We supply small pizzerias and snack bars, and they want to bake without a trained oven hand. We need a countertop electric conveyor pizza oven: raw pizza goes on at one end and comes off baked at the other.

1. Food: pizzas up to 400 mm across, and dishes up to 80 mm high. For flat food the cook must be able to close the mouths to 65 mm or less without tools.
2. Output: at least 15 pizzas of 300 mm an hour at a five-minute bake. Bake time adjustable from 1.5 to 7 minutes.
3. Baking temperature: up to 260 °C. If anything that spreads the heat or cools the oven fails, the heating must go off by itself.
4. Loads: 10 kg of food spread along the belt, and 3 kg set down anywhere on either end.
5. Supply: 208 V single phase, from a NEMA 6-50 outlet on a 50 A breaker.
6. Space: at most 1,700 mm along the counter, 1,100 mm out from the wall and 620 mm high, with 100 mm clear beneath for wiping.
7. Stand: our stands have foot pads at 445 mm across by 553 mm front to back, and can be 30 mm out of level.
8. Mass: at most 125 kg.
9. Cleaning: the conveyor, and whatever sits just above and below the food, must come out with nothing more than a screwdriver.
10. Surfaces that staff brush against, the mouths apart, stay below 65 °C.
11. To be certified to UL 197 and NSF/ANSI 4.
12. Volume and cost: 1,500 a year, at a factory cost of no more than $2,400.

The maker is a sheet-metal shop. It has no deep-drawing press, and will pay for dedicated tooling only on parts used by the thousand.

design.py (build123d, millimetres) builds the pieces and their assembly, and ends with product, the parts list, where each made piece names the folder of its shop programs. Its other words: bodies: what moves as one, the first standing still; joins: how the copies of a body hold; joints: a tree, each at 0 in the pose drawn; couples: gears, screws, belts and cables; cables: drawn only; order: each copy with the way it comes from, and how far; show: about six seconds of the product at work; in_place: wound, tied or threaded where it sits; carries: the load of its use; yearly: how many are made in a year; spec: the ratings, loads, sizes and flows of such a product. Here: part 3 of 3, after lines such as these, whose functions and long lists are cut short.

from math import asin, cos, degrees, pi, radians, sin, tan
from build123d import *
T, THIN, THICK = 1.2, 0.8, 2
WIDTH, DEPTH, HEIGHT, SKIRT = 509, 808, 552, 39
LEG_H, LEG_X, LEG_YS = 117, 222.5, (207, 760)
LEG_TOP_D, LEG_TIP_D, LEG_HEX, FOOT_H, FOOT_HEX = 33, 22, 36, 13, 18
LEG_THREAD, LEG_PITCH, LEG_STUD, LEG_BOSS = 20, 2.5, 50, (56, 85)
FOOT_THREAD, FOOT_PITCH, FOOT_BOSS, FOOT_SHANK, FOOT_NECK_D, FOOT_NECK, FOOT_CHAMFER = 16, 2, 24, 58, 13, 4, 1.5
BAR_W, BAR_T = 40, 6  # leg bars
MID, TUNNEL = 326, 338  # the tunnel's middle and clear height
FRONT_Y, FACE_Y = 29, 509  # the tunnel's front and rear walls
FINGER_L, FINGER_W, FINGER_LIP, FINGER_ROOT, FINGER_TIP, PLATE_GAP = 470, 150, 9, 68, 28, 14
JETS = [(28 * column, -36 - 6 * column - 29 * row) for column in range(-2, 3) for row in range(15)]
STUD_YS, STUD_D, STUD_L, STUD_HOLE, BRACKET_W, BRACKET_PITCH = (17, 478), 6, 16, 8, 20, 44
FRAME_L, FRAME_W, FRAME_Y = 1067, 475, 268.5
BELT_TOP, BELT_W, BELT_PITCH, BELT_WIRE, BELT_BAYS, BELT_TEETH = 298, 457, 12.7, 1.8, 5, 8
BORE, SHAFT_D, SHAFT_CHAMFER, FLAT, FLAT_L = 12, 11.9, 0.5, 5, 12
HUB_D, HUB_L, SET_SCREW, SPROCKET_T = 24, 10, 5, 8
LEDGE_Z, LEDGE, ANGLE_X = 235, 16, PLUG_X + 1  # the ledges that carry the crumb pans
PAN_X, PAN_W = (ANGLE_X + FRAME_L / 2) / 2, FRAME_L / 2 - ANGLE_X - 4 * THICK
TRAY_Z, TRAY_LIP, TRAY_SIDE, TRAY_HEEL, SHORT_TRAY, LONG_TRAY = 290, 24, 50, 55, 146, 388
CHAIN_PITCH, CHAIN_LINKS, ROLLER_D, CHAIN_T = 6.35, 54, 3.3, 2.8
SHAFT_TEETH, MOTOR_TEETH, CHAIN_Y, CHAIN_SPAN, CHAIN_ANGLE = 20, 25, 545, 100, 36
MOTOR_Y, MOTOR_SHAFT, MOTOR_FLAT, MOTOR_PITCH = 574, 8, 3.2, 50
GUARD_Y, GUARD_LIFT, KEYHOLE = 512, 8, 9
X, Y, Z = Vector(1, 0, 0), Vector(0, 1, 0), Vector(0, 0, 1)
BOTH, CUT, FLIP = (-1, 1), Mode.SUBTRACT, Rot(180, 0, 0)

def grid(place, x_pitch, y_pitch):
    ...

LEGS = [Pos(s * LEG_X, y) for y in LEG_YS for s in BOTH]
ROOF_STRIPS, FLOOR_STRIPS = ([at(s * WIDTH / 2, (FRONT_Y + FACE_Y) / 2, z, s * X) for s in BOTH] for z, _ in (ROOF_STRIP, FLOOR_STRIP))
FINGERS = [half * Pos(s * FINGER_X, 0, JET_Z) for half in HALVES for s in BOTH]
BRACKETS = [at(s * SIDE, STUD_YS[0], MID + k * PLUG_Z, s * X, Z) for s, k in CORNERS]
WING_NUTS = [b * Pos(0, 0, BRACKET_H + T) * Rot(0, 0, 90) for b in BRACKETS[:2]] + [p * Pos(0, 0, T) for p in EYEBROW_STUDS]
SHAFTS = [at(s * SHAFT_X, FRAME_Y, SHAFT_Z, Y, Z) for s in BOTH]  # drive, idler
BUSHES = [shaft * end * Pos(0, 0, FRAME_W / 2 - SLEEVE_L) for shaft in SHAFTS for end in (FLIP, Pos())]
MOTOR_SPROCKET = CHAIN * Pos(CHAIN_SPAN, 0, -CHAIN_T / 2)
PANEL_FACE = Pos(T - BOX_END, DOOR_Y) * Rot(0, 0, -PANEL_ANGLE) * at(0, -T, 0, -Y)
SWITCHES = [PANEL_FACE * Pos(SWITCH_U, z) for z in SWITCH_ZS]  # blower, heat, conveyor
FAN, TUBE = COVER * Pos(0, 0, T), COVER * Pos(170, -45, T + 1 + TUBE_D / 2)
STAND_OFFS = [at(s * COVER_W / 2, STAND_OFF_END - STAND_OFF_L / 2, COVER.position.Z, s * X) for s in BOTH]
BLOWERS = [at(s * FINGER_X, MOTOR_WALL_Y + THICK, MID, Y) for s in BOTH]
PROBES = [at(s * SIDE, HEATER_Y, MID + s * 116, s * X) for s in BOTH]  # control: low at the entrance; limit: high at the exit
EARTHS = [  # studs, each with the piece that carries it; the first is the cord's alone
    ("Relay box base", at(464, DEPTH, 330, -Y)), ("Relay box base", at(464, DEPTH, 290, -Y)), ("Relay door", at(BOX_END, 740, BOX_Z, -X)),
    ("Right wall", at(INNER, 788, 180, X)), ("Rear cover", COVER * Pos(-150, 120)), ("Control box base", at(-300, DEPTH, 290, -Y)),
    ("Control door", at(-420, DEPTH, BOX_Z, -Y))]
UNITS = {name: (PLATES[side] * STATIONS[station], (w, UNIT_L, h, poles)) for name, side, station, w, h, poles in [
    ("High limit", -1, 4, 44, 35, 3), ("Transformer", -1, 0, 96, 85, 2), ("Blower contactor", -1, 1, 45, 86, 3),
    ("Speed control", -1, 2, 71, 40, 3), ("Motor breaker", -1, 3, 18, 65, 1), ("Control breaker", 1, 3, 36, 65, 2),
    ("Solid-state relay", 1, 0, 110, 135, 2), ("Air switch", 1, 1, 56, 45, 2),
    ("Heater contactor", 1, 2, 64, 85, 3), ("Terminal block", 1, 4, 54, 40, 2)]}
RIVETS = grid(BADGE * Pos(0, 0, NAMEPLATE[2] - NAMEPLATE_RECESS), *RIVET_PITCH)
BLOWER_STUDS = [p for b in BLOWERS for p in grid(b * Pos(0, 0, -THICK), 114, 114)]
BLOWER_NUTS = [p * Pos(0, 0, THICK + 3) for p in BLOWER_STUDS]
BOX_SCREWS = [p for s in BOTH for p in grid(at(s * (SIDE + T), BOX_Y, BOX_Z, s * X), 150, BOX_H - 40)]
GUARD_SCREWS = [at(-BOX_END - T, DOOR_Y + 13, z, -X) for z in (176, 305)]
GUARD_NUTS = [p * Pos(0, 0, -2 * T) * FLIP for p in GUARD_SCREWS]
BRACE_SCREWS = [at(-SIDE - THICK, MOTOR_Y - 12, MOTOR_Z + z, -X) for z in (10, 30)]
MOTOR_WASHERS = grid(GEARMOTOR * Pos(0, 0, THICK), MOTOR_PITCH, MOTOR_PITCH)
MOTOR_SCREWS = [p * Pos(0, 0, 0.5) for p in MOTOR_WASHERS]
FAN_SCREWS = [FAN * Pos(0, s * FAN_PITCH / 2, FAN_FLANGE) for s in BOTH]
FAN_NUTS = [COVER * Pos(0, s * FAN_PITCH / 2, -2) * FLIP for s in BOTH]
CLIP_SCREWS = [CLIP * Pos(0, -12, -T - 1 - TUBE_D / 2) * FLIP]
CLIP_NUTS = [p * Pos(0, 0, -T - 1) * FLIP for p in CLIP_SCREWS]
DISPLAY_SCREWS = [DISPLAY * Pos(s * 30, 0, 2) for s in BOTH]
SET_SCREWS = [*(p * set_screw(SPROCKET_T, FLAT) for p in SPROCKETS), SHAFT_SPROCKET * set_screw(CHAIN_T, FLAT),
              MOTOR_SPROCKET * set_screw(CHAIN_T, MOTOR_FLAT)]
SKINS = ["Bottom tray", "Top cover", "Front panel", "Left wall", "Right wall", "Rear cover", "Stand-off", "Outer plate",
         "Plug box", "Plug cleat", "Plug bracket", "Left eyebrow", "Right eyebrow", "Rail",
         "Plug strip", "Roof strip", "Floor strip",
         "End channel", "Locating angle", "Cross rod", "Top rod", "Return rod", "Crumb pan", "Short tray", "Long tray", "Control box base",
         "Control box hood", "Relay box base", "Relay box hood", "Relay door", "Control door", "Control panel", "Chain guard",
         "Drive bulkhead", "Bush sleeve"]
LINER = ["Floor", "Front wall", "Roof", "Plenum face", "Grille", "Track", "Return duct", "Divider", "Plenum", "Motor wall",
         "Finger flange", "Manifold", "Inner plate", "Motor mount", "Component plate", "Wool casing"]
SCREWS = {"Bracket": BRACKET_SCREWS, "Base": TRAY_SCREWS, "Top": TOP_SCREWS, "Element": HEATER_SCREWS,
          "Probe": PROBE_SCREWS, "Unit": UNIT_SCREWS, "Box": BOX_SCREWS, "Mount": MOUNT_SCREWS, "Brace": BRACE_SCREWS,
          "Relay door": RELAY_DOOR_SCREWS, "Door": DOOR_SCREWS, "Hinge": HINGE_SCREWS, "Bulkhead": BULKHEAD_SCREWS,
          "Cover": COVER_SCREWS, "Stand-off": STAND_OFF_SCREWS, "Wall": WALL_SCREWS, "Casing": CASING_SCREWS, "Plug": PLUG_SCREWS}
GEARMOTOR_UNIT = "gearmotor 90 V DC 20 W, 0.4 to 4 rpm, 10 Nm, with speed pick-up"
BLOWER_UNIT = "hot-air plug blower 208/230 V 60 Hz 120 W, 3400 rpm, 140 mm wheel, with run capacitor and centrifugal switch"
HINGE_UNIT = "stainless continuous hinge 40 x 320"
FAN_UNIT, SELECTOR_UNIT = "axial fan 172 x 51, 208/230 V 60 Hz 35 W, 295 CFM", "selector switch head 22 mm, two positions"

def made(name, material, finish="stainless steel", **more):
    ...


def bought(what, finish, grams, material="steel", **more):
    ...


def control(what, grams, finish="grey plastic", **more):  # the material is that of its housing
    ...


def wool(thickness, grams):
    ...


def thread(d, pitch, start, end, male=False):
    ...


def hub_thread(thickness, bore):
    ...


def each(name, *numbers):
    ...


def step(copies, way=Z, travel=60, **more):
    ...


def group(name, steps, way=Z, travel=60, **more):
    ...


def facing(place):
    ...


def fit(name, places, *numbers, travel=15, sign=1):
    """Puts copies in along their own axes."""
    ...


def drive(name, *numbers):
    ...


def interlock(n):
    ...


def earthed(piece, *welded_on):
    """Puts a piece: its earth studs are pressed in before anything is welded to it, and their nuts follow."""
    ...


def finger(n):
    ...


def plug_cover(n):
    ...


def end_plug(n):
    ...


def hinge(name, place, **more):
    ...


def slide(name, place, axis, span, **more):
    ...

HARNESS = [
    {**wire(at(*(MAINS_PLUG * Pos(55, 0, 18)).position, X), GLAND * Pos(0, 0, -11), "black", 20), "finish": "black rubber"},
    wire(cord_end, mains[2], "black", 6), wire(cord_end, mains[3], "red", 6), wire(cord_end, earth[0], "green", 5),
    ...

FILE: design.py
WELDS = [  # spot welds where sheets lap, stud welds, TIG elsewhere
    ("Bottom tray-1", each("Leg bar", 1, 2) + each("Floor strip", 1, 2)), ("Top cover-1", each("Roof strip", 1, 2)), *[(f"Leg bar-{n}", each("Leg stud", 2 * n - 1, 2 * n)) for n in (1, 2)],
    ("Plenum face-1", ["Grille-1", "Return duct-1", "Plenum-1", "Left wall-1", "Right wall-1"]),
    ("Return duct-1", ["Divider-1"]), ("Floor-1", ["Plenum face-1", "Plenum-1", "Front wall-1", "Track-2"]),
    ("Roof-1", ["Plenum face-1", "Plenum-1", "Front wall-1", "Track-1"]),
    ("Rail-1", each("Bush sleeve", 2, 4)), ("Rail-2", each("Bush sleeve", 1, 3)),
    *[(f"Plug {sheet}-{n}", [f"Plug {stud}-{n}"]) for sheet, stud in (("bracket", "stud"), ("box", "rest")) for n in range(1, 5)],
    *[(f"Upper plug cover-{n}", [f"Eyebrow stud-{n}"]) for n in (1, 2)],
    *[(f"Plug box-{n}", each("Plug strip", 2 * n - 1, 2 * n)) for n in range(1, 5)],
    ("Left wall-1", ["Component plate-1"]), ("Right wall-1", ["Component plate-2"]),
    ("Control box base-1", ["Control box hood-1"]), ("Relay box base-1", ["Relay box hood-1"]), ("Control door-1", ["Control panel-1"]),
    *[(f"Finger flange-{n}", [f"Manifold-{n}"]) for n in range(1, 5)], *[(plug_cover(n), each("Plug cleat", 2 * n - 1, 2 * n)) for n in range(1, 5)],
    *[(rail, each("End channel", 1, 2) + each("Locating angle", 1, 2) + each("Cross rod", 1, 2, 3, 4, 5)) for rail in each("Rail", 1, 2)],
    *[(rod, each("Cross rod", 1, 3, 5)) for rod in each("Top rod", 1, 2, 3)],
    *[(rod, each("Locating angle", 1, 2)) for rod in each("Return rod", 1, 2, 3)]]
BAKE = 340
SWITCHES_ON = {"blower switch": -90, "heat switch": -90, "conveyor switch": -90}

product = {
    "name": "Electric conveyor pizza oven",
    "yearly": 1500,
    "pieces": {
        **{name: made(name, "stainless steel 304")[name] for name in SKINS},
        **{name: made(name, "stainless steel 430")[name] for name in LINER},
        **made("Lower plug cover", "stainless steel 304", folder="plug_cover"), **made("Upper plug cover", "stainless steel 304", folder="plug_cover"),
        **made("Leg bar", "stainless steel 304", threads=[thread(LEG_THREAD, LEG_PITCH, [s * LEG_X, 0, BAR_T], [s * LEG_X, 0, 0]) for s in BOTH]),
        **made("Leg", "zinc", "chrome", threads=[thread(LEG_THREAD, LEG_PITCH, *[Z * z for z in LEG_BOSS]),
                                                 thread(FOOT_THREAD, FOOT_PITCH, [0, 0, 0], Z * FOOT_BOSS)]),

        **made("Foot", "stainless steel 303", threads=[thread(FOOT_THREAD, FOOT_PITCH, Z * (FOOT_H + FOOT_NECK), Z * (FOOT_H + FOOT_SHANK), True)]),
        **made("Drive shaft", "stainless steel 303"), **made("Idler shaft", "stainless steel 303"),
        **made("Belt sprocket", "sintered stainless steel", threads=hub_thread(SPROCKET_T, BORE)),
        **made("Bush", "PTFE", "dark grey plastic"),  # a filled grade
        **made("Nameplate", "aluminium 5052-H32", "aluminium"), **made("Air tube", "aluminium 3003-H14", "aluminium"),
        **{name + " screw": {"bought": "TAPPING 4.2x9.5", "finish": "stainless steel"} for name in SCREWS},
        **{name: {"bought": size, "finish": "stainless steel"} for name, size in {
            "Display screw": "TAPPING 2.9x6.5", "Motor screw": "ISO7045 M5x10", "Set screw": "ISO4026 M5x6", "Leg stud": "ROD M20x50",
            "Rivet": "RIVET 3x3.2", "Guard screw": "ISO7045 M4x10", "Guard nut": "CLINCH M4", "Clip screw": "ISO7045 M4x10", "Clip nut": "ISO10511 M4",
            "Earth stud": "STUD M5x16", "Earth washer": "ISO7089 M5", "Earth nut": "ISO7040 M5", "Motor washer": "DIN137 M5",
            "Blower stud": "STUD M5x16", "Blower nut": "ISO7040 M5", "Fan screw": "ISO7045 M4x16", "Fan nut": "ISO10511 M4",
            "Interlock screw": "ISO7045 M4x10", "Interlock nut": "ISO10511 M4", "Nipple nut": "ISO4035 M8"}.items()},
        **{name: bought("weld stud M6x16, ISO 13918 PT", "stainless steel", 4, "stainless steel 304",
                        threads=[thread(STUD_D, 1, Z, Z * STUD_L, True)]) for name in ("Plug stud", "Eyebrow stud")},
        "Plug rest": bought("weld pin 6x10, ISO 13918 UT", "stainless steel", 2, "stainless steel 304"),
        **{name + " hinge leaf": bought(HINGE_UNIT, "stainless steel", 85, "stainless steel 304") for name in ("Box", "Door")},
        "Door gasket": bought("self-adhesive silicone sponge strip 12 x 3, drawn squeezed to 2", "black rubber", 4, "foam"),
        "Floor wool": wool(30, 1500), "Roof wool": wool(30, 1200), "Rear wool": wool(30, 500), "Left wool": wool(30, 170),
        "Right wool": wool(30, 150), "Front wool": wool(20, 450), "Plug wool": wool(40, 230),
        "Wing nut": bought("wing nut M6, phenolic with brass insert", "black plastic", 8, "bakelite", threads=[thread(6, 1, [0, 0, 0], [0, 0, 19])]),
        "Wire belt": bought("stainless wire conveyor belt 457 wide, 12.7 pitch, with master links", "stainless steel", 1900, "stainless steel 304"),
        "Chain": bought("roller chain ANSI 25, 54 links with master link", "steel", 50),
        "Shaft sprocket": bought("chain sprocket ANSI 25, 20 teeth, 12 bore", "blackened steel", 50, threads=hub_thread(CHAIN_T, BORE)),
        "Motor sprocket": bought("chain sprocket ANSI 25, 25 teeth, 8 bore", "blackened steel", 75, threads=hub_thread(CHAIN_T, MOTOR_SHAFT)),
        "Gearmotor": bought(GEARMOTOR_UNIT, "black paint", 2100, threads=[
            thread(5, 0.8, p.position, p.position - Z * 12) for p in grid(Pos(), MOTOR_PITCH, MOTOR_PITCH)]),
        "Gearmotor shaft": bought(GEARMOTOR_UNIT, "steel", 20),
        "Blower motor": bought(BLOWER_UNIT, "dark grey paint", 4200), "Blower wheel": bought(BLOWER_UNIT, "steel", 280),
        "Cooling fan": bought(FAN_UNIT, "black paint", 750, "aluminium A380"), "Fan rotor": bought(FAN_UNIT, "black paint", 250),
        "Fan guard": bought("wire finger guard for a 172 mm fan", "chrome", 70),
        "Tube clip": bought("P-clip 6 mm", "zinc steel", 4),
        "Heating element": bought("flanged tubular heating element 208 V 7500 W", "dark grey steel", 2800,
                                  "stainless steel 316"),
        "Thermocouple": bought("thermocouple probe type J, 64 mm, flanged, insulated junction", "stainless steel", 40, "stainless steel 304"),
        "Temperature controller": control("PID temperature controller 208/240 V, quarter DIN, with cool-down contact", 450, "black plastic"),
        "Controller clip": control("panel mounting clip, quarter DIN", 25),
        "Speed display": control("bake time display with two keys, 5 V", 40, "black plastic"),
        "Selector": control(SELECTOR_UNIT, 20, "chrome", threads=[thread(22, 1, [0, 0, 0], [0, 0, -16], True)]),
        "Knob": control(SELECTOR_UNIT, 8, "black plastic"),
        "Switch block": control("switch contact block 250 V 10 A, two make contacts, with collar", 30, threads=[thread(22, 1, [0, 0, -T], [0, 0, -18])]),
        "High limit": control("high-limit thermal cut-out 208/240 V, 343 C, with reset", 180),
        "Transformer": bought("transformer 208/240 to 120 V, 200 VA", "dark grey paint", 2900),
        "Blower contactor": control("contactor 208/240 V 12 A, two poles", 350),
        "Heater contactor": control("contactor 208/240 V 65 A, two poles", 600),
        "Speed control": control("DC motor speed control, 120 V in, 90 V out, with current limit", 300),  # set to stall a jammed belt at 4 Nm
        "Motor breaker": control("circuit breaker 240 V 0.3 A", 90), "Control breaker": control("circuit breaker 240 V 3 A, two poles", 180),
        "Solid-state relay": bought("solid-state relay 480 V 100 A on heat sink", "aluminium", 1300, "aluminium 6063-T6"),
        "Air switch": control("air pressure switch 40 Pa, 240 V", 120), "Terminal block": control("terminal block 600 V 85 A", 130),
        "Interlock": control("door interlock switch 250 V 10 A, two poles", 40),
        "Grommet": bought("grommet for a 50 mm hole", "black rubber", 8, "silicone"),
        "Hose nipple": bought("bulkhead hose nipple M8, 5 mm", "brass", 7, "brass C360", threads=[thread(8, 1.25, [0, 0, 0], [0, 0, 8], True)]),
        "Cord gland": bought("cable gland M32", "black plastic", 35, "PA6", threads=[thread(32, 1.5, [0, 0, 0], [0, 0, -11], True)]),
        "Gland nut": bought("lock nut M32", "black plastic", 6, "PA6", threads=[thread(32, 1.5, [0, 0, 0], [0, 0, 6])]),
        "Mains plug": bought("mains plug NEMA 6-50P, 250 V 50 A, with cord", "black rubber", 250, "PVC"),
        "Pizza": bought("pizza 300 mm", "#d9772e", 600, "food", prop=True),
    },
    "bodies": {
        "oven": ["Bottom tray-1"],  # with what comes out by hand for cleaning, and the control door, which swings open to the resets
        "motor": ["Gearmotor shaft-1", "Motor sprocket-1", "Set screw-12"],
        "drive shaft": ["Drive shaft-1", "Shaft sprocket-1", *each("Belt sprocket", *range(1, 6)), *each("Set screw", *range(1, 6), 11)],
        "idler shaft": ["Idler shaft-1", *each("Belt sprocket", *range(6, 11)), *each("Set screw", *range(6, 11))],
        "upper blower": ["Blower wheel-1"], "lower blower": ["Blower wheel-2"], "fan": ["Fan rotor-1"],
        **{name: [f"Knob-{n}"] for n, name in enumerate(SWITCHES_ON, 1)},
        "left pan": ["Crumb pan-1"], "right pan": ["Crumb pan-2"], "short tray": ["Short tray-1"], "long tray": ["Long tray-1"],
        **{f"foot {n}": [f"Foot-{n}"] for n in range(1, 5)}, "pizza": ["Pizza-1"],
    },
    "joins": [
        *[[a, b, "weld"] for a, others in WELDS for b in others],
        *[join for n in (1, 2) for join in ([f"Guard nut-{n}", "Control door-1", "press"],
                                            [f"Rail-{n}", "Lower plug cover-1", "rests"], [f"Rail-{n}", "Lower plug cover-2", "rests"])],
        *[[f"Earth stud-{n}", name + "-1", "press"] for n, (name, _) in enumerate(EARTHS, 1)],
        *[[f"Blower stud-{n}", "Motor wall-1", "press"] for n in range(1, 9)],
        ["Controller clip-1", "Temperature controller-1", "clamp"], ["Door gasket-1", "Control box hood-1", "glue"],
        ["Tube clip-1", "Air tube-1", "clamp"], ["Roof wool-1", "Roof-1", "rests"], ["Front wool-1", "Front wall-1", "rests"],
    ],
    "joints": [
        hinge("motor", MOTOR_SPROCKET), hinge("drive shaft", SHAFTS[0]), hinge("idler shaft", SHAFTS[1]),
        hinge("upper blower", BLOWERS[0]), hinge("lower blower", BLOWERS[1]), hinge("fan", FAN),
        *[hinge(name, SWITCHES[n - 1], range=[-90, 0], holds_by=[f"Knob-{n}", f"Selector-{n}"]) for n, name in enumerate(SWITCHES_ON, 1)],
        *[slide(name, Pos(s * PAN_X, FRAME_Y, LEDGE_Z), -Y, [0, FRAME_W], comes_out=True) for name, s in zip(("left pan", "right pan"), BOTH)],
        *[slide(name, Pos(s * FRAME_L / 2, FRAME_Y, TRAY_Z), Z, [0, TRAY_SIDE], lifts_off=True, comes_out=True)
          for name, s in zip(("short tray", "long tray"), BOTH)],
        # A foot levels by 38 with 20 of its thread still in; it stays on the counter and the oven rises
        *[hinge(f"foot {n}", p * FLIP, type="screw", pitch=FOOT_PITCH, range=[0, 360 * FOOT_SHANK / FOOT_PITCH], comes_out=True)
          for n, p in enumerate(LEGS, 1)],
        slide("pizza", Pos(0, FRAME_Y, BELT_TOP), X, [-BAKE, BAKE], loose=True),  # it lies on the belt, which carries it
        # The eyebrows set the opening to 95, 82, 70 or 57: they come off their studs and go back on by another hole
    ],
    "couples": [
        {"follows": "drive shaft", "drive": "motor", "between": ["Shaft sprocket-1", "Motor sprocket-1"], "belt": "Chain-1"},
        *[{"follows": "idler shaft", "drive": "drive shaft", "between": each("Belt sprocket", n + 5, n), "belt": "Wire belt-1"} for n in range(1, 6)],
    ],
    "cables": HARNESS,
    "order": [  # the harness goes in before doors and cover are closed; belt and chain are shut by master links
        step("Bottom tray-1"), *fit("Floor strip", FLOOR_STRIPS), step(each("Leg bar", 1, 2)), step(each("Leg stud", 1, 2, 3, 4), -Z), step(each("Leg", 1, 2, 3, 4), -Z, 80),
        step(each("Foot", 1, 2, 3, 4), -Z, 70), step("Floor wool-1"),
        *group("body", [
            step("Plenum face-1"), step("Grille-1", -Y), step("Return duct-1", Y), step("Divider-1", Y),
            step("Plenum-1", Y, 150), *group("floor", [step("Floor-1"), step("Track-2"), step("Front wall-1")], -Z),
            *group("roof", [step("Roof-1"), step("Track-1", -Z)], Z, 80),
            *group("left wall", [step("Left wall-1"), step("Component plate-1", -X)], -X, 80),
            *group("right wall", earthed("Right wall", step("Component plate-2", X)), X, 80),
            step(["Left wool-1", "Right wool-1"], path=[Y * 160, Z * 400]), step("Rear wool-1", path=[Y * 35, Z * 400]),
            *group("motor wall", [step("Motor wall-1"), *fit("Blower stud", BLOWER_STUDS, travel=20, sign=-1)], Z, 400),
            *drive("Wall"), step("Roof wool-1"), step("Front wool-1", Z, 380), step("Wool casing-1", Z, 380), *drive("Casing"),
            *group("front", [step("Front panel-1"), step("Nameplate-1", -Y), *fit("Rivet", RIVETS)], -Y),
            *[s for n, b in enumerate(BRACKETS, 1)
              for s in group(f"bracket {n}", [step(f"Plug bracket-{n}"), step(f"Plug stud-{n}", facing(b), 25)], facing(b))],
            *drive("Bracket")]),
        *drive("Base"),
        *[step([f"Blower motor-{n}", f"Blower wheel-{n}"], Y, 260) for n in (1, 2)], *fit("Blower nut", BLOWER_NUTS),
        step("Heating element-1", X, 480), *drive("Element"), *fit("Thermocouple", PROBES, travel=80), *drive("Probe"),
        step("Grommet-1", -X, 15), step("Grommet-2", X, 15),
        *[step(name + "-1", facing(place)) for name, (place, _) in UNITS.items()], *drive("Unit"),
        {"group": "gear unit", "steps": [step("Motor mount-1"), step(["Gearmotor-1", "Gearmotor shaft-1"], Y), *fit("Motor washer", MOTOR_WASHERS),
                                         *fit("Motor screw", MOTOR_SCREWS), step("Motor sprocket-1", -Y, 30), *fit("Set screw", SET_SCREWS, 12)]},
        *group("control box", [*earthed("Control box base", step("Control box hood-1", Z - Y)),
                               step("@gear unit", path=[Z * 2, -X * 200]), *drive("Mount")], -X, 120),
        *group("relay box", [*earthed("Relay box base", step("Relay box hood-1", Z - Y)), step("Cord gland-1", Y),
                             step("Gland nut-1", -Y, 20), step("Hose nipple-1", -Z, 25), step("Nipple nut-1", Z, 25), *interlock(1)], X, 150),
        *fit("Box screw", BOX_SCREWS, travel=290), *fit("Brace screw", BRACE_SCREWS, travel=290), step("Mains plug-1"),
        *group("bulkhead", [step("Drive bulkhead-1"), *interlock(3)], -Y, 130), *drive("Bulkhead"), step("Door gasket-1", -X),
        *group("relay door", earthed("Relay door"), X), *drive("Relay door"),
        *group("rear cover", [*earthed("Rear cover"), step(["Cooling fan-1", "Fan rotor-1"], -Y), step("Fan guard-1", Y),
                              *fit("Fan screw", FAN_SCREWS, travel=65), *fit("Fan nut", FAN_NUTS),
                              *group("tube", [step("Air tube-1"), step("Tube clip-1", X, 40)], -Y), *fit("Clip screw", CLIP_SCREWS),
                              *fit("Clip nut", CLIP_NUTS), *interlock(2)], Y),
        *drive("Cover"), *fit("Stand-off", STAND_OFFS), *drive("Stand-off"), *group("top", [step("Top cover-1"), *fit("Roof strip", ROOF_STRIPS)]), *drive("Top"),
        *[s for n in range(1, 5) for s in finger(n)], *end_plug(1), *end_plug(2), *fit("Wing nut", WING_NUTS, 1, 2, travel=25),
        *group("conveyor", [
            step("Rail-1"), step(each("Locating angle", 1, 2), -Z), step("Rail-2"), step("End channel-1", -X), step("End channel-2", X),
            step(each("Return rod", 1, 2, 3)), step(each("Cross rod", 1, 2, 3, 4, 5), -Y, 480), step(each("Top rod", 1, 2, 3)),
            *fit("Bush sleeve", BUSHES, travel=20), *fit("Bush", BUSHES, travel=20, sign=-1),
            step(each("Belt sprocket", *range(1, 11))), step(["Drive shaft-1", "Idler shaft-1"], Y, 500),
            step("Shaft sprocket-1", Y, 30), *fit("Set screw", SET_SCREWS, *range(1, 12)), {"put": ["Wire belt-1"], "in_place": "threaded"}],
            path=[Z * 50, -X * 1100]),
        {"put": ["Chain-1"], "in_place": "threaded"},

        *group("control door", [
            *earthed("Control door", *fit("Guard nut", GUARD_NUTS), step("Control panel-1", -Y)),
            step(["Box hinge leaf-1", "Door hinge leaf-1"], Y), *drive("Hinge", 1, 2), step("Temperature controller-1", facing(PANEL_FACE), 110),
            step("Controller clip-1", -facing(PANEL_FACE), 105), step("Speed display-1", facing(PANEL_FACE)), *fit("Display screw", DISPLAY_SCREWS),
            *[step([f"Selector-{n}", f"Knob-{n}"], facing(PANEL_FACE)) for n in (1, 2, 3)], *fit("Switch block", SWITCHES, travel=25, sign=-1)], -X, 200),
        *drive("Hinge", 3, 4), *drive("Door"), step("Chain guard-1", path=[Z * GUARD_LIFT, -X * 200]), *fit("Guard screw", GUARD_SCREWS),
        *end_plug(3), *end_plug(4), step("Left eyebrow-1", -X), step("Right eyebrow-1", X), *fit("Wing nut", WING_NUTS, 3, 4, 5, 6, travel=25),
        step(each("Crumb pan", 1, 2), -Y, 500), step(["Short tray-1", "Long tray-1"]), step("Pizza-1", -X, 450),
    ],
    "show": [
        {"move": SWITCHES_ON, "seconds": 1},
        {"move": {"motor": BAKE / (BELT_TEETH * BELT_PITCH) * 360 * SHAFT_TEETH / MOTOR_TEETH, "pizza": BAKE,
                  "upper blower": 3600, "lower blower": 3600, "fan": 3600}, "seconds": 4, "steady": True},
        {"move": {"left pan": 250}, "seconds": 1},
    ],
    "carries": [{"on": each("Top rod", 1, 2, 3), "newtons": 100}, {"on": ["Long tray-1"], "newtons": 30}, {"on": ["Short tray-1"], "newtons": 30}],
    "spec": {"size": [1601, None, HEIGHT], "volts": 208, "watts": 7500, "hot": {"Heating element-1": 650, "Heater contactor-1": 70},
             "work": [{"drive": "motor", "by": "motor", "out": "drive shaft", "travel": 450, "newtons": 1500, "rated": 10000}],
             "flows": [{"of": "air", "bar": 0.002, "in": [0, FACE_Y + 25, MID], "bore": 8,  # out at a jet of an upper and a lower finger
                        "out": (place * Pos(*JETS[len(JETS) // 2], PLATE_GAP / 2)).position} for place in FINGERS[1::2]]},
}
